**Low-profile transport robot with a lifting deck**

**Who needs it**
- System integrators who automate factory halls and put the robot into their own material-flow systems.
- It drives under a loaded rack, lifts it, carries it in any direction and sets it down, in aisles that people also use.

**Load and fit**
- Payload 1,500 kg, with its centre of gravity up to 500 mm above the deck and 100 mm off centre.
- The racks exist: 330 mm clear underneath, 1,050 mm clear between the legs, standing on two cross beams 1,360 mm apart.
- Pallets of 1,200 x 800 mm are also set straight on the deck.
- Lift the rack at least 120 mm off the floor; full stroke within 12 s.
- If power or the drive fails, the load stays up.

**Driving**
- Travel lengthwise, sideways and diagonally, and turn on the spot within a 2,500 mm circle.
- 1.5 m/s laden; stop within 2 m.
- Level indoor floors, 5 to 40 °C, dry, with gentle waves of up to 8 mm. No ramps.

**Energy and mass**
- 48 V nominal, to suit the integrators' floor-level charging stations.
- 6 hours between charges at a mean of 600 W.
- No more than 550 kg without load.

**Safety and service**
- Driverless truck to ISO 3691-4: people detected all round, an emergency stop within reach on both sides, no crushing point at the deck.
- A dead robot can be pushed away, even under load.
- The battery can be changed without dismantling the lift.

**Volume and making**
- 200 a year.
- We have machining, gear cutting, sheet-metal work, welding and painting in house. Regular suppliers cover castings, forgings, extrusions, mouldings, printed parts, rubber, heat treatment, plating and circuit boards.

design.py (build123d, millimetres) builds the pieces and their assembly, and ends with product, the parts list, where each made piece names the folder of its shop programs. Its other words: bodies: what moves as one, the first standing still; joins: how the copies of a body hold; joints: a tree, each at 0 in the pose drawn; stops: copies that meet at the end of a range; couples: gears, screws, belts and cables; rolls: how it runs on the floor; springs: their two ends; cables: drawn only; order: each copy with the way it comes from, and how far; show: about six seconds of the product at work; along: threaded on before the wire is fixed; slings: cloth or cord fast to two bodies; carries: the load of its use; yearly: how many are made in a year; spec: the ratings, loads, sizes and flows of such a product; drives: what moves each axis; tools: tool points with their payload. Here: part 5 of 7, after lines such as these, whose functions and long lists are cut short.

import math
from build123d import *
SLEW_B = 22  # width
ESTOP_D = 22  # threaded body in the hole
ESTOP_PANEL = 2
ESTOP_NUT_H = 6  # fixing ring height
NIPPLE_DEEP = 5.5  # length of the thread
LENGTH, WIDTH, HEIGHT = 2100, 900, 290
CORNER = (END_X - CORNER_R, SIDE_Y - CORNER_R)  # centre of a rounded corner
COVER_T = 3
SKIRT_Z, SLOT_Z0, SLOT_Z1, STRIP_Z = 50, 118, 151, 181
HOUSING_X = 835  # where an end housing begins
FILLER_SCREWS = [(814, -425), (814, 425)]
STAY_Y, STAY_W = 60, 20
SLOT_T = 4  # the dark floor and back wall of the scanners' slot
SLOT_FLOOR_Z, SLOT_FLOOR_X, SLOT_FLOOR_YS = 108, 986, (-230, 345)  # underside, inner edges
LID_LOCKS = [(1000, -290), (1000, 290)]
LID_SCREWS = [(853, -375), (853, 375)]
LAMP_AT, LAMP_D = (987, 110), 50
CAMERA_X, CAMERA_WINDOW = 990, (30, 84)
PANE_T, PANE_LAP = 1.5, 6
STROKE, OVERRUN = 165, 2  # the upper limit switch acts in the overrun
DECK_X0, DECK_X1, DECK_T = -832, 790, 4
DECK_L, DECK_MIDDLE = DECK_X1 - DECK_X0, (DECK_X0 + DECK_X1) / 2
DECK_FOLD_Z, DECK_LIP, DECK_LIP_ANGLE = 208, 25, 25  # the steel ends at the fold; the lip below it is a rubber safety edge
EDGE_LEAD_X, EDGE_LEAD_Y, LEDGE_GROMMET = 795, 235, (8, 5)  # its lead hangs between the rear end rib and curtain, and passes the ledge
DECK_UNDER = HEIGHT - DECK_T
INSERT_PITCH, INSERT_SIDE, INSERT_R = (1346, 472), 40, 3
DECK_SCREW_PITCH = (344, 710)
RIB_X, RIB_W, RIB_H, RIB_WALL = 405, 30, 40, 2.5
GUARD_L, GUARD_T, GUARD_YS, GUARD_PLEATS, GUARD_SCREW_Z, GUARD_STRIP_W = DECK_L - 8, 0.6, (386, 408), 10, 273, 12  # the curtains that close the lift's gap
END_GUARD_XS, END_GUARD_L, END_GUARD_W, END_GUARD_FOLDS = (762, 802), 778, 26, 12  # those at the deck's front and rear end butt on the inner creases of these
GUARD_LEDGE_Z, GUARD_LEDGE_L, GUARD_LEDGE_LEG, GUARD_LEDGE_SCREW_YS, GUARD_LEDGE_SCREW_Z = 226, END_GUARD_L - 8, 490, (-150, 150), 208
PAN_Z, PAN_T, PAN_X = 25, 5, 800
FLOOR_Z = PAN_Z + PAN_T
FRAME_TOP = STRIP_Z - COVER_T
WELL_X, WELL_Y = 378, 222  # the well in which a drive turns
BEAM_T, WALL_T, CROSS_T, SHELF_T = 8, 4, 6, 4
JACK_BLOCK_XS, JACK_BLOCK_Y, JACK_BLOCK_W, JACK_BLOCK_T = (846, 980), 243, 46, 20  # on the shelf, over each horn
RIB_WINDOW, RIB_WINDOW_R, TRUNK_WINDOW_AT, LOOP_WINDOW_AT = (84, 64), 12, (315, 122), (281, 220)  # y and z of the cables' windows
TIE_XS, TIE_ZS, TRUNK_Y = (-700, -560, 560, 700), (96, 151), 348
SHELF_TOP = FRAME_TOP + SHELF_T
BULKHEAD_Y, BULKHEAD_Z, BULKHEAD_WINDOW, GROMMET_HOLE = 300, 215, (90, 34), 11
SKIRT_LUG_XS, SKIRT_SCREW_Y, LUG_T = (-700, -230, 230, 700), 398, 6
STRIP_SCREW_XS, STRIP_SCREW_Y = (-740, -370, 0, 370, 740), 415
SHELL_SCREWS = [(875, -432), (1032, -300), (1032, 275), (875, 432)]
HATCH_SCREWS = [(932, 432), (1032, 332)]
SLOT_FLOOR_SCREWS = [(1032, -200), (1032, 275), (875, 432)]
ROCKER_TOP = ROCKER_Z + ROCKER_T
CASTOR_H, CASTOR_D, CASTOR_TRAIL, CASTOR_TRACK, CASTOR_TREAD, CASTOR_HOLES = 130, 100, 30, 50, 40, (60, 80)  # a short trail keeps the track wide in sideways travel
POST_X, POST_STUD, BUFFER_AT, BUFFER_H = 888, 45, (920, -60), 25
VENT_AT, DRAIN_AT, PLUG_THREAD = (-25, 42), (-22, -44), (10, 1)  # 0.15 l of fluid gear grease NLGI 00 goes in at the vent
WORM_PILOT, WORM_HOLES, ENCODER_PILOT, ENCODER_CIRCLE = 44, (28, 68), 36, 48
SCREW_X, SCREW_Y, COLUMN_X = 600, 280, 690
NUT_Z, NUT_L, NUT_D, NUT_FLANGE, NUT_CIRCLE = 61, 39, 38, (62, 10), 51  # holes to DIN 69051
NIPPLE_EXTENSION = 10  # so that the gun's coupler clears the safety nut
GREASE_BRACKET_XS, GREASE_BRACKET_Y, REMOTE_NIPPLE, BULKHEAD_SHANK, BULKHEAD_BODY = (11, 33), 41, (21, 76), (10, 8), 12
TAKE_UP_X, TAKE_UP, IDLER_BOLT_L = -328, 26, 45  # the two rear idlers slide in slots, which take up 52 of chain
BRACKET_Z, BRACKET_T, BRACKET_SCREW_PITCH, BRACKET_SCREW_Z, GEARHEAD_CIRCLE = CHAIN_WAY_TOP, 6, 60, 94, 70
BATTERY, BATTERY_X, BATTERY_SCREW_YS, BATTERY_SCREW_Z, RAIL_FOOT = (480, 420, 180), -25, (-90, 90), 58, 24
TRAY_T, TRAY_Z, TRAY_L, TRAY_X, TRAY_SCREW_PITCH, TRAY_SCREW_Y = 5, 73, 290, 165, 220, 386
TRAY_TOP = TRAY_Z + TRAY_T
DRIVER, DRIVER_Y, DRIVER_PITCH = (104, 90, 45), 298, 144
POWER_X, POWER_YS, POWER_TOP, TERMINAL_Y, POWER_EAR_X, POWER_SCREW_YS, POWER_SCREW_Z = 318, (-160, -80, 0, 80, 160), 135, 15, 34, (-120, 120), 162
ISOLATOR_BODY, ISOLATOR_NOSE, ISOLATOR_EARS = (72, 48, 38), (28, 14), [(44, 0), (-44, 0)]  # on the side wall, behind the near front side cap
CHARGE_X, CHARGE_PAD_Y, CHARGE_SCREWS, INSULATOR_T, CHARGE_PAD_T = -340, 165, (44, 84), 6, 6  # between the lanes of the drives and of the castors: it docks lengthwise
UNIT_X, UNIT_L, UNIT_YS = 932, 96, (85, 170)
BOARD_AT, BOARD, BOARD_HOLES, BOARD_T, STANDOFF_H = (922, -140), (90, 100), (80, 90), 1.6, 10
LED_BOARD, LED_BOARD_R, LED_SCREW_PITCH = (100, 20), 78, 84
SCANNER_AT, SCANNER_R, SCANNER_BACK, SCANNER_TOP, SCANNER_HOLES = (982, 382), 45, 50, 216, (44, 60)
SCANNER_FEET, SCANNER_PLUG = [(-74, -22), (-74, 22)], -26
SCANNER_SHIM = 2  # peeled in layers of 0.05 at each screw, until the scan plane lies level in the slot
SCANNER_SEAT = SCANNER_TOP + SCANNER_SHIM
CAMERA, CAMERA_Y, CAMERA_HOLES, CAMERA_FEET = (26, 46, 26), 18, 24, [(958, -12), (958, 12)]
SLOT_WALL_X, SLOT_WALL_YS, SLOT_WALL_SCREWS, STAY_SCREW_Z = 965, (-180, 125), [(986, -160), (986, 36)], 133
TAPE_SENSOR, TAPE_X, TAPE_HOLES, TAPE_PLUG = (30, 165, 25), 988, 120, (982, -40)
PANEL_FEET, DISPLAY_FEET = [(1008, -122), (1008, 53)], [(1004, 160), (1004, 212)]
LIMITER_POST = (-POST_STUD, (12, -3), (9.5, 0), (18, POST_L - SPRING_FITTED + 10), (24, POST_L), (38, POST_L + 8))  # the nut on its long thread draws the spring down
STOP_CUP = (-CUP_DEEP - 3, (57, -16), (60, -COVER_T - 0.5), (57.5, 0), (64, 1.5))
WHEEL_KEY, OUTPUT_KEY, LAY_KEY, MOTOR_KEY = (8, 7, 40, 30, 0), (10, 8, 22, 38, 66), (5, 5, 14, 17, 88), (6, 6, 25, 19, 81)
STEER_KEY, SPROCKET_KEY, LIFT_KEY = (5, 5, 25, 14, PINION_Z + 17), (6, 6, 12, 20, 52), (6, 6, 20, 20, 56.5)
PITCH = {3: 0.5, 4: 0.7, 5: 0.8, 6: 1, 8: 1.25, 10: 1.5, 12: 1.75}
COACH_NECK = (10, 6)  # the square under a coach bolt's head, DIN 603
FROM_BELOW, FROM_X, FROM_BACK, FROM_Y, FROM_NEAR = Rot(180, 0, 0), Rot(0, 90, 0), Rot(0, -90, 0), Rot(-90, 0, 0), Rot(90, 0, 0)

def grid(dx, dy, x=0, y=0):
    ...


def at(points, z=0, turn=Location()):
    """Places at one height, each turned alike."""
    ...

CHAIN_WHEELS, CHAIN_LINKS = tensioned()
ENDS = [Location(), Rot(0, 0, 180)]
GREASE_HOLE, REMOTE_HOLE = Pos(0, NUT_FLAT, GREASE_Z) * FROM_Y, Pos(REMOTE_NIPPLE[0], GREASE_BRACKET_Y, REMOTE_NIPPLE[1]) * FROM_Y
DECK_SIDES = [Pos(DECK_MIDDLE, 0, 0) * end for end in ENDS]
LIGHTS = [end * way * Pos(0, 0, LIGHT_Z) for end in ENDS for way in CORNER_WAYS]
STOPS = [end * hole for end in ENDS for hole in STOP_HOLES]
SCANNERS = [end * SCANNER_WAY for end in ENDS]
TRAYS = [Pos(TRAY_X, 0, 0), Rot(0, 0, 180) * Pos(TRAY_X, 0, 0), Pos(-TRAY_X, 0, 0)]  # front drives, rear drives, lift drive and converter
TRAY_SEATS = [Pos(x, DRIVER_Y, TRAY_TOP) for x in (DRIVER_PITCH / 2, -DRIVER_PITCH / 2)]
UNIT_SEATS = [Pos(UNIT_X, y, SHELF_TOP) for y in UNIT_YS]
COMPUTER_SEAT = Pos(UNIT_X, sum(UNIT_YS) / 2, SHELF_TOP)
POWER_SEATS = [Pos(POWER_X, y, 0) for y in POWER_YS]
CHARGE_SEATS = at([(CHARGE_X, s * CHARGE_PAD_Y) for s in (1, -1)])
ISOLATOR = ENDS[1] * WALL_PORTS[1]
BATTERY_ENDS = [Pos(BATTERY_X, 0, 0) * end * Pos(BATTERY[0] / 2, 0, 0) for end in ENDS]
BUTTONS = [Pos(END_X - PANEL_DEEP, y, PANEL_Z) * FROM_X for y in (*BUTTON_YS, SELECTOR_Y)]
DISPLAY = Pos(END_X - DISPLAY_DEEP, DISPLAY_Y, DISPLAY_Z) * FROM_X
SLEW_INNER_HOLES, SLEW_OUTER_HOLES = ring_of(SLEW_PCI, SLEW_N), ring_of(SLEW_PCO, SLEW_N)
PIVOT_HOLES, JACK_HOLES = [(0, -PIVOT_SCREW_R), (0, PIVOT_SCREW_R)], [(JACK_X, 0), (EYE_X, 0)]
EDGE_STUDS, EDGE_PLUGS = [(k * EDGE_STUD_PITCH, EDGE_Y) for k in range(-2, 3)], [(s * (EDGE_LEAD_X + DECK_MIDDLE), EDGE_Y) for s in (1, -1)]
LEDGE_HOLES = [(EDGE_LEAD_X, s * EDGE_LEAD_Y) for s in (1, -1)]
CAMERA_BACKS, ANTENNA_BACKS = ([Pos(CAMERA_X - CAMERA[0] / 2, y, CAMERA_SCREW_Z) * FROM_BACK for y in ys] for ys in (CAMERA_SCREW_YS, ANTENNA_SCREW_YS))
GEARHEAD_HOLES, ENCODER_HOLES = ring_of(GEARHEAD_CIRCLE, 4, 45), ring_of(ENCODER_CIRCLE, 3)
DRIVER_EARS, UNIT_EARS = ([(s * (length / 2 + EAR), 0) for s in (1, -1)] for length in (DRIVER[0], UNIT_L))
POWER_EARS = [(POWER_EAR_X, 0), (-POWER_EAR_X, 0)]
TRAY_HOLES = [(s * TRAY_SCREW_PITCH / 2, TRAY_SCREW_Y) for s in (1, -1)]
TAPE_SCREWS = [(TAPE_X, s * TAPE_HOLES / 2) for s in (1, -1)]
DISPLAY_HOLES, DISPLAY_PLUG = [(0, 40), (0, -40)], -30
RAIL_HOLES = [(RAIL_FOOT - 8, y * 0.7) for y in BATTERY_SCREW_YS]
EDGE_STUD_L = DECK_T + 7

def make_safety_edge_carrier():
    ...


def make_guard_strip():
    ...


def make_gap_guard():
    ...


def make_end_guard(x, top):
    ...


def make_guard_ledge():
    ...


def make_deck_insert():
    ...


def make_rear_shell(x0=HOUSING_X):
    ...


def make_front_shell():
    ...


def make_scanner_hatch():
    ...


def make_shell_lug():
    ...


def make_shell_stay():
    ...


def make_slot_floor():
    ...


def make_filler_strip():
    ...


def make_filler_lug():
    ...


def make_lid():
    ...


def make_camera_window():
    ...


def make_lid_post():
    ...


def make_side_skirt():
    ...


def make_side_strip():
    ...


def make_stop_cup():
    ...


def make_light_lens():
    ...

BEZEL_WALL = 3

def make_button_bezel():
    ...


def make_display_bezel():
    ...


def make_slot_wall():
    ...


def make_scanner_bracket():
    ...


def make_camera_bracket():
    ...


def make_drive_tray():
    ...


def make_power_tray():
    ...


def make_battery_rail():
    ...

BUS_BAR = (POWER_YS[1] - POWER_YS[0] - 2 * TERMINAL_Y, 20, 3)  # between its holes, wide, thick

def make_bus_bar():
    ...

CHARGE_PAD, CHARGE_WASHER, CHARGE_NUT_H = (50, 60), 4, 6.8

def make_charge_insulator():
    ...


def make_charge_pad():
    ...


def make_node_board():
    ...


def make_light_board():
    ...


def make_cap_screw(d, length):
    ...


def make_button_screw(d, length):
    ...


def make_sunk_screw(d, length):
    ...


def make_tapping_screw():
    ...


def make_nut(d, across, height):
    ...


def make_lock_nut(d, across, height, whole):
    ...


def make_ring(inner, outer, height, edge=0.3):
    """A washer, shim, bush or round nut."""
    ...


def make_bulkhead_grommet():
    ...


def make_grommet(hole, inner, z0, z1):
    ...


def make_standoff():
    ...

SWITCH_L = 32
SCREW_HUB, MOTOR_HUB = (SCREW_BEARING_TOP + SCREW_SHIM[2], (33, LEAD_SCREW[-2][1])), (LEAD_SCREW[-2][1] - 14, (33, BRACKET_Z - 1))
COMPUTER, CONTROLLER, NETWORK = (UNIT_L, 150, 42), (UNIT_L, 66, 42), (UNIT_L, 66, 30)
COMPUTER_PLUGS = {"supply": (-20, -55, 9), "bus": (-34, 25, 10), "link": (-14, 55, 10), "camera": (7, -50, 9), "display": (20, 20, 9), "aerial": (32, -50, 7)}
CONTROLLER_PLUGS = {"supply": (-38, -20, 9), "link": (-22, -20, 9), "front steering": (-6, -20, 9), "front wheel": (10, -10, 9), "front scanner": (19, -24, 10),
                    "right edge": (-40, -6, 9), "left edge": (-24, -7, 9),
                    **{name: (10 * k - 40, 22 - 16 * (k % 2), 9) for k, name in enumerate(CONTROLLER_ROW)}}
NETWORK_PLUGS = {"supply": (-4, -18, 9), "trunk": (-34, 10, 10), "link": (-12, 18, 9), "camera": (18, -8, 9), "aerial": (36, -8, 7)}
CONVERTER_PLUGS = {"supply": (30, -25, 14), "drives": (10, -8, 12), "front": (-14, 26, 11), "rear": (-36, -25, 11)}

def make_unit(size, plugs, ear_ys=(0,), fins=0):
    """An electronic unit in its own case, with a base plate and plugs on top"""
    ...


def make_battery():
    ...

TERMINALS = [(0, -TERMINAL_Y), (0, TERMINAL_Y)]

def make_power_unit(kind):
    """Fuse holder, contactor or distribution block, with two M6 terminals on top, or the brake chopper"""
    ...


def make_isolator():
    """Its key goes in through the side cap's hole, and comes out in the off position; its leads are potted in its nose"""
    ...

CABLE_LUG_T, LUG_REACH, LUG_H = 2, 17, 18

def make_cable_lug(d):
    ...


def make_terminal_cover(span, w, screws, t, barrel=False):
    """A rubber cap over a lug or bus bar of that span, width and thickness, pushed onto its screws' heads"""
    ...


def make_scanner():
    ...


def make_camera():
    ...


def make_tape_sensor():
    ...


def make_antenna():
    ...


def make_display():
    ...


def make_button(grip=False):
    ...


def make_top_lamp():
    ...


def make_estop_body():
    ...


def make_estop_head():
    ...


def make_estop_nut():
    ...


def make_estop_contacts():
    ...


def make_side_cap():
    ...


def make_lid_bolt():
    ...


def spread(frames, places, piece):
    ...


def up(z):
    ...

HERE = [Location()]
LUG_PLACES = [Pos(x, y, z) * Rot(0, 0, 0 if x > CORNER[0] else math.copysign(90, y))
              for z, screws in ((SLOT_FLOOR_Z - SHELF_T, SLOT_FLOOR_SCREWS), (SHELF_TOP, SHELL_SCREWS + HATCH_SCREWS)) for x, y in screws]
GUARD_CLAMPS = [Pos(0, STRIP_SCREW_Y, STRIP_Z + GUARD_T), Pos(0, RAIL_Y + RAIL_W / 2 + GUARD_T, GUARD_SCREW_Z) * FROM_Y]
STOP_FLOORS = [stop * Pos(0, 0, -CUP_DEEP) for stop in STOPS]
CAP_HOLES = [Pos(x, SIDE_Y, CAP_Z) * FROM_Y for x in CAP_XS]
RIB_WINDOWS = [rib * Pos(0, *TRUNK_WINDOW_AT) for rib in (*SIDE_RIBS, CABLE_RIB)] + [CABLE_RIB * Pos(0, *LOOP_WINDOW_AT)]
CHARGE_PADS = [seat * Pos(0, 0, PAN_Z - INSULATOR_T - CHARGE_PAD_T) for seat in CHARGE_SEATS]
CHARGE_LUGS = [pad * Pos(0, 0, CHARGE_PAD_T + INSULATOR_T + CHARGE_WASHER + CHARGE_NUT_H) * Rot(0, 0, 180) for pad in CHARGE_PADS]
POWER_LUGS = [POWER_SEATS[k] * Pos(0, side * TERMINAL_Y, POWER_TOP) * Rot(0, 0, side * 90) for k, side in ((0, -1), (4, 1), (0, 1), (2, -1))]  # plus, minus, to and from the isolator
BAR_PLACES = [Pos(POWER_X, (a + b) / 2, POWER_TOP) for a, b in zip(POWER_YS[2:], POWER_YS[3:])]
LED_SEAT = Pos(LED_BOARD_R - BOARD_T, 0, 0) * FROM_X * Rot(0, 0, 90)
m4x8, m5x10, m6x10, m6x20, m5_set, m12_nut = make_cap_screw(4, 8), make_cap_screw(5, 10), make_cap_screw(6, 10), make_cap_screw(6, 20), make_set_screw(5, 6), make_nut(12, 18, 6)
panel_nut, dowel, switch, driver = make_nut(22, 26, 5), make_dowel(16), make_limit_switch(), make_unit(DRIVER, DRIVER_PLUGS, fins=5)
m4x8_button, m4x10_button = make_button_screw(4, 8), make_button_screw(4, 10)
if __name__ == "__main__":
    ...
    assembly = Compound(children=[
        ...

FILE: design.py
        *spread(DECK_SIDES, HERE, make_safety_edge_carrier()),  # Safety edge carrier
        *spread(DECK_SIDES, at(EDGE_STUDS, DECK_FOLD_Z + DECK_T), make_lock_nut(4, 7, 3.2, 5)),  # Safety edge nut
        *spread(HERE, at(grid(*INSERT_PITCH), DECK_UNDER), make_deck_insert()),  # Deck insert
        *spread(HERE, at(grid(*DECK_SCREW_PITCH), HEIGHT), make_sunk_screw(5, 10)),  # Deck screw
        *spread(BATTERY_ENDS, HERE, make_battery_rail()),  # Battery rail
        Pos(BATTERY_X, 0, 0) * make_battery(),  # Battery-1
        *spread(BATTERY_ENDS, [Pos(COVER_T, y, BATTERY_SCREW_Z) * FROM_X for y in BATTERY_SCREW_YS], m6x10),  # Battery screw
        *spread(BATTERY_ENDS, at(RAIL_HOLES, FLOOR_Z + COVER_T), make_cap_screw(5, 8)),  # Battery rail screw
        *spread(CHARGE_SEATS, HERE, make_charge_insulator()),  # Charge insulator
        *spread(CHARGE_PADS, HERE, make_charge_pad()),  # Charge pad
        *spread(CHARGE_PADS, [FROM_BELOW], make_sunk_screw(8, 35)),  # Charge stud
        *spread(CHARGE_LUGS, up(-CHARGE_NUT_H - CHARGE_WASHER), make_ring(8.4, 24, CHARGE_WASHER)),  # Charge washer
        *spread(CHARGE_LUGS, up(-CHARGE_NUT_H) + up(CABLE_LUG_T), make_nut(8, 13, CHARGE_NUT_H)),  # Charge nut
        *spread(CHARGE_LUGS, HERE, make_cable_lug(8)),  # Charge cable lug
        *spread(CHARGE_SEATS, at(grid(*CHARGE_SCREWS), PAN_Z - INSULATOR_T, FROM_BELOW), make_sunk_screw(5, 12)),  # Insulator screw
        make_power_tray(),  # Power tray-1
        *spread(HERE, [Pos(WELL_X - CROSS_T - TRAY_T, y, POWER_SCREW_Z) * FROM_BACK for y in POWER_SCREW_YS], m5x10),  # Power tray screw
        POWER_SEATS[0] * make_power_unit("fuse"),  # Main fuse-1
        POWER_SEATS[1] * make_power_unit("chopper"),  # Brake chopper-1
        *spread(POWER_SEATS[2:4], HERE, make_power_unit("contactor")),  # Contactor
        POWER_SEATS[4] * make_power_unit("block"),  # Distribution block-1
        *spread(POWER_SEATS, at(POWER_EARS, TRAY_TOP + 3), m4x8),  # Power unit screw
        *spread(BAR_PLACES, HERE, make_bus_bar()),  # Bus bar
        *spread(BAR_PLACES, at([(0, s * BUS_BAR[0] / 2) for s in (1, -1)], BUS_BAR[2]), m6x10),  # Bus bar screw
        *spread(POWER_LUGS, HERE, make_cable_lug(6)),  # Battery cable lug
        *spread(POWER_LUGS, up(CABLE_LUG_T), m6x10),  # Terminal screw
        *spread(POWER_LUGS, HERE, make_terminal_cover(LUG_REACH, 14, 1, CABLE_LUG_T, barrel=True)),  # Terminal boot
        *spread(BAR_PLACES, [Pos(0, -BUS_BAR[0] / 2, 0) * Rot(0, 0, 90)], make_terminal_cover(*BUS_BAR[:2], 2, BUS_BAR[2])),  # Bus bar cover
        ISOLATOR * make_isolator(),  # Isolator switch-1
        *spread([ISOLATOR], at(ISOLATOR_EARS, 4), make_cap_screw(5, 8)),  # Isolator screw
        *spread(TRAYS, HERE, make_drive_tray()),  # Drive tray
        *spread(TRAYS, at(TRAY_HOLES, FRAME_TOP + TRAY_T), m4x10_button),  # Drive tray screw
        *spread(TRAYS[:2], TRAY_SEATS[:1], driver),  # Wheel servo driver
        *spread(TRAYS[:2], TRAY_SEATS[1:], driver),  # Steering servo driver
        TRAYS[2] * TRAY_SEATS[0] * driver,  # Lift servo driver-1
        TRAYS[2] * TRAY_SEATS[1] * make_unit(DRIVER, CONVERTER_PLUGS, fins=5),  # Converter-1
        *spread(TRAYS, [seat * ear for seat in TRAY_SEATS for ear in at(DRIVER_EARS, 3)], m4x8),  # Driver screw
        *spread(ENDS, HERE, make_slot_wall()),  # Slot wall
        *spread(ENDS, at(SLOT_WALL_SCREWS, SHELF_TOP), m4x8),  # Slot wall screw
        *spread(ENDS, at([(HOUSING_X, s * BULKHEAD_Y) for s in (1, -1)], BULKHEAD_Z), make_bulkhead_grommet()),  # Bulkhead grommet
        *spread(ENDS, at([TAPE_PLUG], FRAME_TOP), make_grommet(GROMMET_HOLE, 5.5, -SLOT_T, SHELF_T)),  # Shelf grommet
        *spread(ENDS, HERE, make_tape_sensor()),  # Tape sensor
        *spread(ENDS, at(TAPE_SCREWS, SKIRT_Z + SLOT_T), make_cap_screw(4, 12)),  # Tape sensor screw
        COMPUTER_SEAT * make_unit(COMPUTER, COMPUTER_PLUGS, [y - sum(UNIT_YS) / 2 for y in UNIT_YS], 4),  # Navigation computer-1
        ENDS[1] * UNIT_SEATS[1] * make_unit(CONTROLLER, CONTROLLER_PLUGS),  # Safety controller-1
        ENDS[1] * UNIT_SEATS[0] * make_unit(NETWORK, NETWORK_PLUGS),  # Network unit-1
        *spread(ENDS, [seat * ear for seat in UNIT_SEATS for ear in at(UNIT_EARS, 3)], m4x8),  # Unit screw
        *spread(ENDS, at(grid(*BOARD_HOLES, *BOARD_AT), SHELF_TOP), make_standoff()),  # Standoff
        *spread(ENDS, at([BOARD_AT], SHELF_TOP + STANDOFF_H), make_node_board()),  # Node board
        *spread(ENDS, at(grid(*BOARD_HOLES, *BOARD_AT), SHELF_TOP + STANDOFF_H + BOARD_T), make_cap_screw(3, 6)),  # Board screw
        *spread(SCANNERS, HERE, make_scanner()),  # Safety scanner
        *spread(SCANNERS, HERE, make_scanner_bracket()),  # Scanner bracket
        *spread(SCANNERS, at(grid(*SCANNER_HOLES, -14), SCANNER_TOP), make_ring(5.3, 12, SCANNER_SHIM, 0)),  # Scanner shim
        *spread(SCANNERS, at(grid(*SCANNER_HOLES, -14), SCANNER_SEAT + COVER_T), make_cap_screw(5, 12)),  # Scanner screw
        *spread(SCANNERS, at(SCANNER_FEET, SHELF_TOP + COVER_T), m4x8_button),  # Scanner bracket screw
        *spread(ENDS, HERE, make_camera()),  # Camera
        *spread(ENDS, HERE, make_antenna()),  # Antenna
        *spread(ENDS, HERE, make_camera_bracket()),  # Camera bracket
        *spread(ENDS, [back * Pos(0, 0, COVER_T) for back in CAMERA_BACKS], m4x8),  # Camera screw
        *spread(ENDS, [back * Pos(0, 0, COVER_T) for back in ANTENNA_BACKS], m4x8),  # Antenna screw
        *spread(ENDS, at(CAMERA_FEET, SHELF_TOP + COVER_T), m4x8),  # Camera bracket screw
        make_front_shell(),  # Front shell-1
        ENDS[1] * make_rear_shell(),  # Rear shell-1
        make_filler_strip(),  # Filler strip-1
        *spread(HERE, [Pos(*screw, DECK_UNDER) * turn for screw, turn in zip(FILLER_SCREWS, ENDS[::-1])], make_filler_lug()),  # Filler lug
        *spread(HERE, at(FILLER_SCREWS, HEIGHT), make_sunk_screw(4, 8)),  # Filler screw
        *spread(ENDS, at([CORNER]), make_scanner_hatch()),  # Scanner hatch
        *spread(ENDS, LUG_PLACES, make_shell_lug()),  # Shell lug
        *spread(ENDS, at(SHELL_SCREWS + HATCH_SCREWS, SHELF_TOP + SHELF_T), m4x8_button),  # Shell screw
        *spread(ENDS, at([(0, STAY_Y)]), make_shell_stay()),  # Shell stay
        *spread(ENDS, HERE, make_slot_floor()),  # Slot floor
        *spread(ENDS, at(SLOT_FLOOR_SCREWS, SLOT_FLOOR_Z - SHELF_T, FROM_BELOW), m4x8_button),  # Slot floor screw
        *spread(ENDS, [Pos(SLOT_WALL_X + SLOT_T + COVER_T, STAY_Y, STAY_SCREW_Z) * FROM_X], m4x8_button),  # Stay screw
        *spread(STOPS, HERE, make_stop_cup()),  # Stop cup
        *spread(STOPS, up(-COVER_T - 6), make_ring(STOP_CUP[2][0], 72, 6, 0.5)),  # Stop cup nut
        *spread(STOP_FLOORS, HERE, make_estop_body()),  # Emergency stop button
        *spread(STOP_FLOORS, HERE, make_estop_head()),  # Emergency stop head
        *spread(STOP_FLOORS, up(ESTOP_PANEL - COVER_T), make_estop_nut()),  # Emergency stop nut
        *spread(STOP_FLOORS, HERE, make_estop_contacts()),  # Emergency stop contacts
        *spread(LIGHTS, HERE, make_light_lens()),  # Light lens
        *spread(LIGHTS, [LED_SEAT], make_light_board()),  # Light board
        *spread(LIGHTS, [LED_SEAT * hole for hole in at([(s * LED_SCREW_PITCH / 2, 0) for s in (1, -1)], 0, FROM_BELOW)], make_tapping_screw()),  # Light board screw
        make_button_bezel(),  # Button bezel-1
        BUTTONS[0] * make_button(),  # Halt button-1
        BUTTONS[1] * make_button(),  # Start button-1
        *spread(BUTTONS[2:4], HERE, make_button()),  # Push button
        BUTTONS[4] * make_button(grip=True),  # Mode selector-1
        *spread(BUTTONS, up(-BEZEL_WALL - 5), panel_nut),  # Button nut
        make_display_bezel(),  # Display bezel-1
        DISPLAY * make_display(),  # Display-1
        *spread([DISPLAY], at(DISPLAY_HOLES, -BEZEL_WALL, FROM_BELOW), m4x8),  # Display screw
        *spread(HERE, at(PANEL_FEET + DISPLAY_FEET, SHELF_TOP + 4), m4x8),  # Bezel screw
        *spread(ENDS, at(LID_LOCKS), make_lid_post()),  # Lid post
        *spread(ENDS, at(LID_LOCKS, FRAME_TOP, FROM_BELOW), make_cap_screw(8, 16)),  # Lid post screw
        *spread(ENDS, HERE, make_lid()),  # Lid
        *spread(ENDS, at([(CAMERA_X, 0)], DECK_UNDER - PANE_T), make_camera_window()),  # Camera window
        *spread(ENDS, at([LAMP_AT], HEIGHT), make_top_lamp()),  # Top lamp
        *spread(ENDS, at([LAMP_AT], DECK_UNDER - 5), panel_nut),  # Lamp nut
        *spread(ENDS, at(LID_LOCKS, HEIGHT), make_lid_bolt()),  # Lid bolt
        *spread(ENDS, at(LID_SCREWS, HEIGHT), make_sunk_screw(4, 8)),  # Lid screw
        *spread(ENDS, HERE, make_side_skirt()),  # Side skirt
        *spread(ENDS, CAP_HOLES, make_side_cap()),  # Side cap
        *spread(ENDS, [hole * Pos(0, 0, -COVER_T - 6) for hole in CAP_HOLES], make_nut(40, 46, 6)),  # Side cap nut
        *spread(ENDS, at([(x, SKIRT_SCREW_Y) for x in SKIRT_LUG_XS], SKIRT_Z, FROM_BELOW), make_button_screw(6, 10)),  # Skirt screw
        *spread(ENDS, HERE, make_side_strip()),  # Side strip
        *spread(DECK_SIDES, HERE, make_gap_guard()),  # Gap guard
        *spread(HERE, [end * clamp * end for end in ENDS for clamp in GUARD_CLAMPS], make_guard_strip()),  # Guard strip
        *spread(ENDS, [GUARD_CLAMPS[0] * Pos(x, 0, COVER_T) for x in STRIP_SCREW_XS], make_button_screw(4, 12)),  # Strip screw
        *spread(ENDS, [GUARD_CLAMPS[1] * Pos(x, 0, COVER_T) for x in STRIP_SCREW_XS], m4x10_button),  # Guard screw
        *spread(ENDS, HERE, make_guard_ledge()),  # Guard ledge
        *spread(ENDS, [Pos(HOUSING_X - COVER_T, y, GUARD_LEDGE_SCREW_Z) * FROM_BACK for y in GUARD_LEDGE_SCREW_YS], m4x8),  # Ledge screw
        *spread(ENDS[1:], at(LEDGE_HOLES, GUARD_LEDGE_Z), make_grommet(*LEDGE_GROMMET, -COVER_T, 0)),  # Ledge grommet
        make_end_guard(END_GUARD_XS[0], DECK_UNDER - RIB_H),  # Front end guard-1
        ENDS[1] * make_end_guard(END_GUARD_XS[1], DECK_UNDER),  # Rear end guard-1
    ])


# ================================================================ product
S355, S235, ALU, ALU_SHEET, CRMO, CASE_STEEL, C45, FREE_STEEL = ("structural steel S355", "mild steel S235", "aluminium 6061-T6", "aluminium 5052-H32", "alloy steel 42CrMo4",
                                                                "case-hardening steel 16MnCr5", "steel C45", "free-cutting steel 11SMnPb30")
DARK, LIGHT, DECK_GREY = "#26272a paint", "#e6e5e1 paint", "#74757b paint"


def made(material, finish, *names, **more):
    return {name: {"folder": name.lower().replace(" ", "_"), "material": material, "finish": finish, **more} for name in names}


def standard(what, *names, **more):
    return {name: {"bought": what, **more} for name in names}


def unit(what, material, finish, grams, threads=(), **more):
    return {"bought": what, "material": material, "finish": finish, "grams": grams, **({"threads": list(threads)} if threads else {}), **more}


def threads(places, d, depth, pitch=None, male=False):
    return [{"male": male, "d": d, "pitch": pitch or PITCH[d], "from": list(p.position), "to": list((p * Pos(0, 0, -depth)).position)} for p in places]


def key_unit(key, form="A"):
    return unit(f"parallel key DIN 6885 {form} {key[0]} x {key[1]} x {key[2]}", C45, "steel", round(key[0] * key[1] * key[2] * 0.0072))


def bearing(name, what, grams):
    return {f"{name} {ring} ring": unit(what, "bearing steel", "ground steel", round(grams * share)) for ring, share in (("outer", 0.65), ("inner", 0.35))}


WHEEL_SERVO = "brushless servo motor 48 V 1 kW, 3.2 N m at 3000 rpm, 9.6 N m peak, with 4 N m brake, safety encoder and shaft seal"
STEER_SERVO = "brushless servo worm gearmotor 48 V 400 W, 20 N m at 50 rpm, 40 N m peak, with encoder"
LIFT_SERVO = "brushless right-angle servo gearmotor 48 V 1.2 kW, 34 N m at 300 rpm, 60 N m peak, with 40 N m brake at the output and multiturn encoder"
CASTOR = f"heavy twin-wheel swivel castor, 2 x {CASTOR_D} x {CASTOR_TREAD} crowned polyurethane, trail {CASTOR_TRAIL}, 700 kg"
SCREW_SET = "trapezoidal lead screw Tr 28 x 5 with bronze flange nut, self-locking, thread 225 long, nut 39 long with grease hole M6, matched safety nut 15 long with 1 axial clearance, end machined to order"
SLIP_RING = "slip ring 70 mm, 4 power ways of 50 A, 10 signal ways of 2 A, with leads"
SLEWING = "bolted crossed roller bearing 80 x 165 x 22, static 50.9 kN"
DRIVE_WHEEL = "polyurethane drive wheel 160 x 50, bore 30 with keyway, cast iron, 650 kg"
STOP_BUTTON = "emergency stop button 22 mm, 40 mm head with flush lock for the reset key, 2 NC"
SAFETY_EDGE = f"pressure-sensitive safety edge to ISO 13856-2, {DECK_L} long, 23 high, 10 overtravel, on an aluminium carrier with studs M4, 8.2 kilohm, with lead"
ENCODER = "absolute multiturn safety encoder 58 mm, 24 V, two channels, SSI and sine-cosine"
SAFE_DRIVER = "24 V logic supply, CANopen, safe stop 1, safe torque off"
SWITCH = unit("inductive limit switch M12 x 1, 24 V, range 4 mm", "stainless steel 303", "nickel", 20, threads(up(SWITCH_L - 4), 12, SWITCH_L - 4, 1, True))
HARD_DOWEL = unit("dowel pin ISO 8734 6 x 16, hardened", "bearing steel 100Cr6", "ground steel", 3.5)
PANEL_NUT = unit("panel nut M22 x 1.5", "PA6", "grey plastic", 3, threads(up(5), 22, 5, 1.5))
PANEL_THREAD = threads(HERE, 22, 14, 1.5, True)

# Screws and plain nuts of the running gear, the lift, the deck and the trays get medium thread lock; the gear covers lie in flange sealant
pieces = {
    **made(S355, DARK, "Floor pan", "Main beam", "Cross member", "Side rib", "Cable rib", "Lift pad", "Pivot boss", "Side wall", "Skirt lug", "End shelf",
           "Rocker plate", "Rocker rib", "Rocker cheek", "Castor beam", "Deck rail", "Deck rib", "End rib", "Deck bearer", "Bearer seat", "Head plate", "Head web", "Insert seat"),
    **made(S355, DARK, "Jack block", threads=threads(at(JACK_HOLES, JACK_BLOCK_T), 12, JACK_BLOCK_T)),
    **made(S235, LIGHT, "Front shell", "Rear shell", "Filler strip", "Filler lug", "Scanner hatch", "Shell lug", "Shell stay", "Side skirt", "Side strip"),
    **made(S355, DECK_GREY, "Deck skin", "Deck corner"),
    **made(ALU_SHEET, LIGHT, "Lid"),
    **made(S355, "zinc steel", "Motor bracket"),
    **made(S235, "zinc steel", "Switch bracket", "Lift flag", "Grease bracket", "Battery rail", "Scanner bracket"),
    **made("stainless steel 304", DARK, "Slot wall"),
    **made(S235, DARK, "Slot floor", "Guard strip", "Guard ledge"),
    **made(ALU_SHEET, "aluminium", "Camera bracket", "Drive tray", "Power tray"),
    **made(ALU, "aluminium", "Gear housing", "Gear cover", "Slewing hub"),
    **made(ALU, "#6b6a66 paint", "Stop cup", threads=threads(up(-COVER_T - 0.5), STOP_CUP[2][0], 12.5, 1.5, True)),
    **made(CRMO, "ground steel", "Wheel shaft", "Pivot pin"),
    **made(CRMO, "blackened steel", "Steering gear", "Steering pinion", "Column cap"),
    **made(CASE_STEEL, "grey steel", "Output gear", "Lay shaft", "Lay gear", "Motor pinion"),
    **made(C45, "blackened steel", "Screw housing", "Column foot", "Lift tube", "Guide tube"),
    **made(FREE_STEEL, "zinc steel", "Wheel washer", "Idler spacer", "Lid post"),
    **made(FREE_STEEL, "zinc steel", "Limiter post", threads=threads(up(LIMITER_POST[1][1]), 12, POST_STUD + LIMITER_POST[1][1], male=True)),
    **made("hardened shaft steel", "ground steel", "Guide column"),
    **made("spring steel", "steel", "Rocker spring"),
    **made("rubber NBR", "black rubber", "Buffer ring", "Motor gasket"),
    **made("HDPE", "#2f7a45 plastic", "Chain guide"),
    **made("acetal (POM)", "#e4e4e2 plastic", "Charge insulator"),
    **made("brass C360", "brass", "Encoder pinion"),
    **made("acrylic", "#e4e4e2 plastic", "Deck insert"),
    **made("acrylic", "clear", "Camera window"),
    **made("copper", "tin", "Bus bar"),
    **made("copper", "silver", "Charge pad"),
    **made("PC", "#b4d2fb plastic", "Light lens"),
    **made("PA12", "#9c9d9e plastic", "Button bezel", "Display bezel"),
    **made("PA12", "white plastic", "Cable guide"),
    **made("FR4", "green", "Node board", "Light board"),
    **made(S355, DARK, "Motor pad"),
    **standard("ISO4762 M3x6", "Board screw"),
    **standard("ISO4762 M4x8", "Power unit screw", "Driver screw", "Slot wall screw", "Unit screw", "Camera screw", "Antenna screw", "Camera bracket screw", "Display screw", "Bezel screw",
               "Ledge screw", "Slip ring screw"),
    **standard("ISO4762 M4x12", "Tape sensor screw", "Cable guide screw"),
    **standard("ISO4762 M5x8", "Battery rail screw", "Isolator screw"),
    **standard("ISO4762 M5x10", "Power tray screw", "Switch bracket screw", "Bearer screw", "Chain guide screw"),
    **standard("ISO4762 M5x12", "Scanner screw"),

    **standard("ISO4762 M5x16", "Gear cover screw"),
    **standard("ISO4762 M5x25", "Outer ring screw", "Inner ring screw"),
    **standard("ISO4762 M6x10", "Battery screw", "Bus bar screw", "Terminal screw"),
    **standard("ISO4762 M6x16", "Pivot screw", "Motor screw", "Column foot screw"),
    **standard("ISO4762 M6x20", "Head plate screw"),
    **standard("ISO4762 M6x35", "Lead nut screw"),
    **standard("ISO4762 M8x16", "Housing bolt", "Lid post screw"),
    **standard("ISO4762 M8x30", "Motor bracket bolt"),
    **standard("ISO4762 M10x25", "Wheel bolt"),
    **standard("ISO4762 M12x16", "Rocker stop screw"),
    **standard("ISO7380 M4x8", "Stay screw", "Slot floor screw", "Shell screw", "Scanner bracket screw", "Line clip screw"),
    **standard("ISO7380 M4x10", "Guard screw", "Drive tray screw"),
    **standard("ISO7380 M4x12", "Strip screw"),
    **standard("ISO7380 M6x10", "Skirt screw"),
    **standard("ISO10642 M3x16", "Encoder screw"),
    **standard("ISO10642 M4x8", "Lid screw", "Filler screw", finish="#cfcfcb paint"),
    **standard("ISO10642 M5x10", "Deck screw", finish="blackened steel"),
    **standard("ISO10642 M5x12", "Insulator screw"),
    **standard("ISO10642 M6x12", "Screw housing screw"),
    **standard("ISO10642 M6x16", "Lift motor screw"),
    **standard("ISO10642 M6x20", "Steering motor screw"),
    **standard("ISO10642 M8x20", "Column screw"),
    **standard("ISO10642 M8x35", "Charge stud", finish="brass"),
    **standard("ISO4026 M5x6", "Motor set screw", "Steering set screw", "Encoder set screw", "Sprocket set screw"),
    **standard("ISO4017 M6x50", "Take-up screw"),
    **standard("ISO4017 M8x16", "Castor bolt"),
    **standard("ISO4026 M12x60", "Jack screw"),
    **standard("TAPPING 2.9x9.5", "Light board screw"),
    **standard("ISO4032 M6", "Take-up nut"),
    **standard("ISO4032 M8", "Charge nut", finish="brass"),
    **standard("ISO4032 M10", "Idler nut"),
    **standard("ISO4035 M10x1", "Bulkhead nut"),
    **standard("ISO4035 M12x1", "Steering switch nut", "Lift switch nut"),
    **standard("ISO4035 M12", "Jack nut"),
    **standard("ISO10511 M4", "Safety edge nut"),
    **standard("ISO7040 M8", "Motor bracket nut"),
    **standard("ISO7040 M12", "Post nut"),
    **standard("ISO2338 6x16", "Cover dowel", "Housing dowel"),
    "Steering dog": HARD_DOWEL, "Steering stop pin": HARD_DOWEL,
    "Idler bolt": unit(f"coach bolt DIN 603 M10 x {IDLER_BOLT_L}, 8.8", "steel", "zinc steel", 38, threads(up(-COACH_NECK[1]), 10, IDLER_BOLT_L - COACH_NECK[1], male=True)),
    **bearing("Main bearing", "cylindrical roller bearing NJ 207 C3, separable, 35 x 72 x 17, 56 kN", 310),
    **bearing("Tail bearing", "BEARING 6205", 130),
    **bearing("Lay bearing", "BEARING 6202", 45),
    **bearing("Screw bearing", "double-row angular contact ball bearing 3204-2RS, 20 x 47 x 20.6, 20 kN, static 12 kN", 160),
    "Slewing bearing outer ring": unit(SLEWING, "bearing steel", "ground steel", 1479),
    "Slewing bearing inner ring": unit(SLEWING, "bearing steel", "ground steel", 1121, threads(at(SLEW_INNER_HOLES, SLEW_B), 5, SLEW_B)),
    "Shaft seal": unit("radial shaft seal 35 x 52 x 7, NBR", "rubber NBR", "black rubber", 13),
    "Pivot bush": unit("flanged plain bush ISO 3547 25 x 28 x 16.5, flange 35, steel backed, PTFE lined", "steel", "grey steel", 19),
    "Guide bush": unit("plain bush ISO 3547 30 x 34 x 30, steel backed, PTFE lined", "steel", "grey steel", 45),
    "Gear circlip": unit("external circlip DIN 471 30 x 1.5", "spring steel", "blackened steel", 3, flexible=True),
    "Screw circlip": unit("external circlip DIN 471 20 x 1.2", "spring steel", "blackened steel", 1.3, flexible=True),
    "Housing circlip": unit("internal circlip DIN 472 47 x 1.75", "spring steel", "blackened steel", 6, flexible=True),
    "Sprocket circlip": unit("external circlip DIN 471 20 x 1.2", "spring steel", "blackened steel", 1.3, flexible=True),
    "Vent plug": unit("breather plug M10 x 1 with membrane and sealing face", "brass", "nickel", 11, threads(HERE, PLUG_THREAD[0], 8, PLUG_THREAD[1], True)),
    "Drain plug": unit("screw plug DIN 908 M10 x 1 with sealing face, hexagon socket 5", "steel", "zinc steel", 7, threads(HERE, PLUG_THREAD[0], 8, PLUG_THREAD[1], True)),
    "Pivot shim": unit("support washer DIN 988 25 x 35 x 2", "spring steel", "steel", 7),
    "Scanner shim": unit("laminated peel shim 5.3 x 12 x 2", "stainless steel 304", "steel", 1.4),
    "Screw shim": unit("support washer DIN 988 20 x 28 x 2", "spring steel", "steel", 5),
    "Lay shim": unit("support washer DIN 988 15 x 21 x 2", "spring steel", "steel", 3),
    "Wheel key": key_unit(WHEEL_KEY), "Output key": key_unit(OUTPUT_KEY, "AB"), "Lay key": key_unit(LAY_KEY), "Motor key": key_unit(MOTOR_KEY),
    "Steering key": key_unit(STEER_KEY), "Screw key": key_unit(SPROCKET_KEY), "Lift motor key": key_unit(LIFT_KEY),
    "Rocker buffer": unit(f"rubber buffer 30 x {BUFFER_H} with one stud M8", "rubber NR", "black rubber", 40, threads(HERE, 8, 10, male=True)),
    "Castor plate": unit(CASTOR, "steel", "zinc steel", 730),
    "Castor fork": unit(CASTOR, "steel", "zinc steel", 950),
    "Castor wheel": unit(CASTOR, "TPU", "#242424 rubber", 940),
    "Drive wheel hub": unit(DRIVE_WHEEL, "cast iron", "grey steel", 2500),
    "Drive wheel tyre": unit(DRIVE_WHEEL, "TPU", "#7a4a22 rubber", 330),
    "Wheel motor": unit(WHEEL_SERVO, "aluminium", "black paint", 3000),
    "Wheel motor rotor": unit(WHEEL_SERVO, "steel", "steel", 1000),
    "Steering motor": unit(STEER_SERVO, "aluminium", "black paint", 2400, threads(at(grid(*WORM_HOLES), ROCKER_TOP, FROM_BELOW), 6, 12)),
    "Steering motor shaft": unit(STEER_SERVO, "steel", "steel", 260),
    "Steering encoder": unit(ENCODER, "aluminium", "#2a4f8f paint", 200, threads(at(ENCODER_HOLES, ROCKER_TOP, FROM_BELOW), 3, 6)),
    "Steering encoder shaft": unit(ENCODER, "stainless steel 303", "steel", 40),
    "Slip ring": unit(SLIP_RING, "aluminium", "black paint", 520),
    "Slip ring rotor": unit(SLIP_RING, "aluminium", "aluminium", 330),
    "Steering limit switch": SWITCH, "Lift limit switch": SWITCH,
    "Lift motor": unit(LIFT_SERVO, "aluminium", "black paint", 7500, threads(at(GEARHEAD_HOLES, BRACKET_Z + BRACKET_T, FROM_BELOW), 6, 12)),
    "Lift motor shaft": unit(LIFT_SERVO, "steel", "steel", 350),
    "Lead screw": unit(SCREW_SET, C45, "bright steel", 1000),
    "Lead nut": unit(SCREW_SET, "phosphor bronze", "bronze", 290, threads([GREASE_HOLE], 6, NIPPLE_DEEP + 2)),
    "Safety nut": unit(SCREW_SET, "phosphor bronze", "bronze", 300),
    "Grease nipple": unit("grease nipple M6, DIN 71412 A, straight", "steel", "zinc steel", 3.1, threads(HERE, 6, NIPPLE_DEEP, male=True)),
    "Nipple extension": unit("grease nipple extension M6, male and female, 10 long", "brass", "nickel", 5,
                             threads(HERE, 6, NIPPLE_DEEP, male=True) + threads(up(NIPPLE_EXTENSION), 6, NIPPLE_DEEP + 2)),
    "Grease elbow": unit("high-pressure push-in elbow M6 for 4 mm grease line, swivelling", "brass", "nickel", 13, threads(HERE, 6, NIPPLE_DEEP, male=True)),
    "Bulkhead elbow": unit("high-pressure bulkhead elbow M10 x 1, M6 inside, for 4 mm grease line", "brass", "nickel", 22,
                           threads(up(BULKHEAD_SHANK[1]), *BULKHEAD_SHANK, 1, True) + threads(up(BULKHEAD_SHANK[1]), 6, NIPPLE_DEEP + 2)),
    "Line clip": unit("pipe clip DIN 72571 for 4 mm tube", "steel", "zinc steel", 1.5),
    "Screw sprocket": unit("sprocket 06B-1, 20 teeth, bore 20, keyway 6", C45, "steel", 140),
    "Motor sprocket": unit("sprocket 06B-1, 16 teeth, bore 20, keyway 6", C45, "steel", 130, threads([Pos(0, MOTOR_HUB[1][0] / 2, MOTOR_HUB[1][1] - 4) * FROM_Y], 5, 6.5)),
    "Idler sprocket": unit("idler sprocket 06B-1, 16 teeth, with sealed ball bearing, bore 10", C45, "steel", 70),
    "Idler race": unit("idler sprocket 06B-1, 16 teeth, with sealed ball bearing, bore 10", "bearing steel", "ground steel", 10),
    "Lift chain": unit(f"roller chain 06B-1, simplex, {CHAIN_LINKS} pitches, with connecting link", "steel", "grey steel", round(CHAIN_LINKS * 3.9)),
    "Battery": unit("lithium iron phosphate battery 48 V 100 Ah, with management board, protection, thermistors, charge switch and an input for the on switch", "steel", "#24507a paint", 45000,
                    threads([end * Pos(BATTERY[0] / 2, y, BATTERY_SCREW_Z) * FROM_X for end in ENDS for y in BATTERY_SCREW_YS], 6, 12)),
    "Battery cable lug": unit("tubular cable lug 25 mm2, M6, 90 degrees", "copper", "nickel", 12),
    "Terminal boot": unit("push-on insulating boot for an M6 terminal with its lug", "rubber EPDM", "black rubber", 8),
    "Bus bar cover": unit("push-on insulating cover for a cell connector 20 wide, 50 between its screws", "rubber EPDM", "black rubber", 14),
    "Charge cable lug": unit("tubular cable lug 16 mm2, M8, 90 degrees", "copper", "nickel", 11),
    "Charge washer": unit("thick washer 8.4 x 24 x 4, brass", "brass", "brass", 13),
    "Rib grommet": unit(f"rubber edge grommet for an opening {RIB_WINDOW[0]} x {RIB_WINDOW[1]} in {CROSS_T} mm plate", "rubber EPDM", "black rubber", 11),
    "Cable tie": unit("cable tie 4.8 x 200, nylon", "PA6", "black plastic", 1.3, flexible=True),
    "Bulkhead grommet": unit("oval rubber grommet for an opening 90 x 34 in 4 mm sheet", "rubber EPDM", "black rubber", 9),
    "Shelf grommet": unit("rubber grommet for a hole 11 in 8 mm sheet, bore 5.5", "rubber EPDM", "black rubber", 1),
    "Ledge grommet": unit("rubber grommet for a hole 8 in 3 mm sheet, bore 5", "rubber EPDM", "black rubber", 0.5),
    "Main fuse": unit("fuse 125 A 80 V in its holder", "PA6-GF30 V0", "black plastic", 180, threads(at(TERMINALS, POWER_TOP), 6, 12)),
    "Isolator switch": unit("battery isolator switch 48 V 200 A with removable key, potted leads and a tap fused at 8 A", "PA6-GF30 V0", "black plastic", 280),
    "Brake chopper": unit("brake chopper 48 V with its resistor, 0.8 ohm, 3.5 kJ a stop", "aluminium", "aluminium", 420),
    "Contactor": unit("DC contactor 48 V 150 A, 24 V coil, with precharge and mirror contact", "PA6-GF30 V0", "black plastic", 430, threads(at(TERMINALS, POWER_TOP), 6, 12)),
    "Distribution block": unit("two-pole fused distribution block 48 V 150 A, seven ways", "PA6-GF30 V0", "grey plastic", 300, threads(at(TERMINALS, POWER_TOP), 6, 12)),
    "Wheel servo driver": unit(f"servo driver 48 V 30 A, 90 A peak, {SAFE_DRIVER}, brake output, encoder output", "aluminium", "#3a3d42 paint", 550),
    "Steering servo driver": unit(f"servo driver 48 V 12 A, 36 A peak, {SAFE_DRIVER}, encoder output", "aluminium", "#3a3d42 paint", 500),
    "Lift servo driver": unit(f"servo driver 48 V 40 A, 90 A peak, {SAFE_DRIVER}, brake output", "aluminium", "#3a3d42 paint", 550),
    "Converter": unit("DC converter 48 V to 24 V, 240 W", "aluminium", "aluminium", 550),
    "Navigation computer": unit("fanless computer 24 V 35 W, with inertial sensor, CAN and Ethernet", "aluminium", "#3a3d42 paint", 900),
    "Safety controller": unit("safety controller 24 V 6 W, two channels, with four encoder inputs for safe speed and direction, and two for safety edges", "PC-ABS V0", "yellow plastic", 320),
    "Network unit": unit("Ethernet switch and wireless client 24 V 5 W", "aluminium", "#2a4f8f paint", 280),
    "Safety scanner": unit("safety laser scanner 275 degrees, 24 V 4 W", "aluminium", "#111111 plastic", 670, threads(at(grid(*SCANNER_HOLES, -14), SCANNER_TOP), 5, 9)),
    "Camera": unit("stereo camera 24 V 3 W", "aluminium", "#3a3a3c plastic", 60, threads(CAMERA_BACKS, 4, 8)),
    "Tape sensor": unit("magnetic tape sensor with tag reader, 24 V, CANopen", "PA6", "black plastic", 250, threads(at(TAPE_SCREWS, SKIRT_Z), 4, 10)),
    "Antenna": unit("patch antenna 2.4 and 5 GHz", "ABS", "#3a3a3c plastic", 25, threads(ANTENNA_BACKS, 4, 8)),
    "Display": unit("touch display 4 inch, 24 V 3 W, with service sockets", "PC", "#141414 plastic", 160, threads(at(DISPLAY_HOLES, 0, FROM_BELOW), 4, 6)),
    "Emergency stop button": unit(STOP_BUTTON, "PA6", "black plastic", 14, threads(up(-0.5), ESTOP_D, 12.5, 1.5, True)),
    "Emergency stop head": unit(STOP_BUTTON, "PA6", "#b01414 plastic", 14),
    "Emergency stop nut": unit(STOP_BUTTON, "PA6", "grey plastic", 4, threads(up(-ESTOP_PANEL), ESTOP_D, ESTOP_NUT_H, 1.5)),
    "Emergency stop contacts": unit(STOP_BUTTON, "PA6", "grey plastic", 28),
    "Halt button": unit("push button 22 mm, 24 V, 1 NC", "PA6", "#b01420 plastic", 25, PANEL_THREAD),
    "Start button": unit("push button 22 mm, 24 V, 1 NO", "PA6", "#1f9a70 plastic", 25, PANEL_THREAD),
    "Push button": unit("push button 22 mm, 24 V, 2 NO", "PA6", "#77787b plastic", 25, PANEL_THREAD),
    "Mode selector": unit("selector switch 22 mm, 24 V, three positions", "PA6", "black plastic", 30, PANEL_THREAD),
    "Top lamp": unit("flat signal lamp 50 mm, LED 24 V 1 W", "PC", "#a3232b plastic", 25, PANEL_THREAD),
    "Button nut": PANEL_NUT, "Lamp nut": PANEL_NUT,
    "Safety edge": unit(SAFETY_EDGE, "rubber EPDM", "#45464a rubber", 480),
    "Safety edge carrier": unit(SAFETY_EDGE, "aluminium", "aluminium", 130, threads(at(EDGE_STUDS, DECK_FOLD_Z + EDGE_STUD_L), 4, EDGE_STUD_L, male=True)),
    "Gap guard": unit(f"pleated curtain bellows of coated fabric, {GUARD_L} wide, 100 shut, 330 open", "fabric", "black fabric", 405),
    "Front end guard": unit(f"pleated curtain bellows of coated fabric, {END_GUARD_L} wide, 20 shut, 310 open", "fabric", "black fabric", 190),
    "Rear end guard": unit(f"pleated curtain bellows of coated fabric, {END_GUARD_L} wide, 60 shut, 310 open", "fabric", "black fabric", 190),
    "Stop cup nut": unit("round lock nut M60 x 1.5", "aluminium", "aluminium", 20, threads(up(6), STOP_CUP[2][0], 6, 1.5)),
    "Side cap": unit("slotted blind plug M40 x 1.5", "PA6", "#dedddb plastic", 11, threads(HERE, 40, 10, 1.5, True)),
    "Side cap nut": unit("hexagon nut M40 x 1.5, 6 high, unplated, for welding", S235, LIGHT, 27, threads(up(6), 40, 6, 1.5)),
    "Lid bolt": unit("flat-head connector bolt M8 x 16", "stainless steel 304", "#cfcfcb paint", 11, threads(HERE, 8, 16, male=True)),
    "Standoff": unit("hexagon standoff M3 x 10, male and female", "brass", "nickel", 2, threads(HERE, 3, 6, male=True) + threads(up(STANDOFF_H), 3, 7)),
}


def one(name, k=0):
    return f"{name}-{k + 1}"


def some(name, count, k=0):
    """The k-th run of so many copies."""
    return [one(name, k * count + i) for i in range(count)]


def each(k, *names, **counts):
    """The k-th copy of each name, and the k-th run of each counted name."""
    return [one(name, k) for name in names] + [copy for name, count in counts.items() for copy in some(name.replace("_", " "), count, k)]


def way(frame, x, y, z):
    return [round(v, 5) for v in (frame * Pos(x, y, z)).position - frame.position]


def point(frame, x=0, y=0, z=0):
    return [round(v, 3) for v in (frame * Pos(x, y, z)).position]


def hinge(name, on, frame, **more):
    return {"name": name, "type": "hinge", "on": on, "moves": name, "at": point(frame), "axis": way(frame, 0, 0, 1), **more}


def put(copies, direction=None, travel=300):
    return {"put": [copies] if isinstance(copies, str) else copies, **({"from": direction, "travel": travel} if direction else {})}


def led(copies, *moves):
    return {"put": [copies] if isinstance(copies, str) else copies, "path": list(moves)}


def group(name, *steps):
    return {"group": name, "steps": list(steps)}


def joined(how, first, others):
    return [[first, other, how] for other in others]


ABOVE, BELOW = [0, 0, 1], [0, 0, -1]
END_NAMES = ("front", "rear")
bodies, joints, couples, drives, stops, springs, joins, rolling = {"chassis": ["Floor pan-1"]}, [], [], [], [], [], [], []

# ---------------------------------------------------------------- the chassis weldment: MAG fillet welds, made in a jig
joins += joined("weld", "Floor pan-1", [*some("Main beam", 2), *some("Cross member", 2), *some("Side rib", 6), *some("Cable rib", 2), *some("Lift pad", 4), *some("Side wall", 2)])
joins += joined("weld", "Side wall-2", ["Motor pad-1"])
for side in (0, 1):
    joins += joined("weld", one("Main beam", side), each(side, "Cable rib", Side_rib=3, Lift_pad=2) + some("Cross member", 2) + some("End shelf", 2) + [one("Pivot boss", k) for k in (side, 3 - side)])
    joins += joined("weld", one("Side wall", side), each(side, "Cable rib", Side_rib=3, Lift_pad=2, Skirt_lug=4) + some("End shelf", 2))
    joins += joined("weld", one("End shelf", side), each(side, Jack_block=2))
    joins += joined("tie", one("Side wall", side), each(side, Cable_tie=len(TIE_XS)))
order = [
    put("Floor pan-1"), put(some("Main beam", 2), ABOVE), put(some("Cross member", 2), ABOVE),
    *[put([one("Pivot boss", side), one("Pivot boss", 3 - side)], way(ENDS[side], 0, 1, 0)) for side in (0, 1)],
    put(some("Lift pad", 4), ABOVE), put(some("Side rib", 6) + some("Cable rib", 2), ABOVE), put(some("Side wall", 2), ABOVE), put("Motor pad-1", [0, -1, 0]),
    *[put(some("Skirt lug", 4, side), way(ENDS[side], 0, 1, 0)) for side in (0, 1)],
    put(some("End shelf", 2), ABOVE), *[put(each(e, Jack_block=2), way(end, 1, 0, 0), 220) for e, end in enumerate(ENDS)],
    *[led(each(side, Rib_grommet=len(RIB_WINDOWS)), way(ENDS[side], -15, 0, 0), [0, 0, 300]) for side in (0, 1)],
    *[step for k in (0, 1) for step in (led(each(k, "Take-up screw"), [-55, 0, 0], [0, 0, 300]), led(each(k, "Take-up nut"), [35, 0, 0], [0, 0, 300]))],
]

# ---------------------------------------------------------------- the lift
bodies["deck"] = [*each(0, "Deck skin", "Lift flag", Deck_rail=2, Deck_rib=2, End_rib=2, Deck_bearer=2, Bearer_seat=4, Bearer_screw=4, Head_web=8, Insert_seat=4, Head_plate=4, Head_plate_screw=32,
                        Deck_insert=4, Deck_screw=4, Lift_tube=4, Lead_nut=4, Safety_nut=4, Lead_nut_screw=24, Guide_tube=4, Guide_bush=4, Guard_screw=10, Grease_nipple=4, Nipple_extension=2, Grease_bracket=2, Bulkhead_elbow=2,
                        Bulkhead_nut=2, Grease_elbow=2, Line_clip=6, Line_clip_screw=6, Deck_corner=4, Safety_edge=2, Safety_edge_carrier=2, Safety_edge_nut=10), "Guard strip-2", "Guard strip-4"]
joints.append({"name": "lift", "type": "slide", "on": "chassis", "moves": "deck", "at": [COLUMN_X, SCREW_Y, NUT_Z], "axis": ABOVE, "range": [0, STROKE + OVERRUN]})
stops += [{"joint": "lift", "at": 0, "between": ["Guide tube-1", "Buffer ring-1"]}, {"joint": "lift", "at": STROKE + OVERRUN, "between": ["Guide tube-1", "Column cap-1"]}]
drives.append({"joint": "lift", "by": ["Lift motor-1", "Lift motor shaft-1"], "rated": 18500, "peak": 33000, "speed": 20, "brake": True})  # the screws' efficiency is 0.37
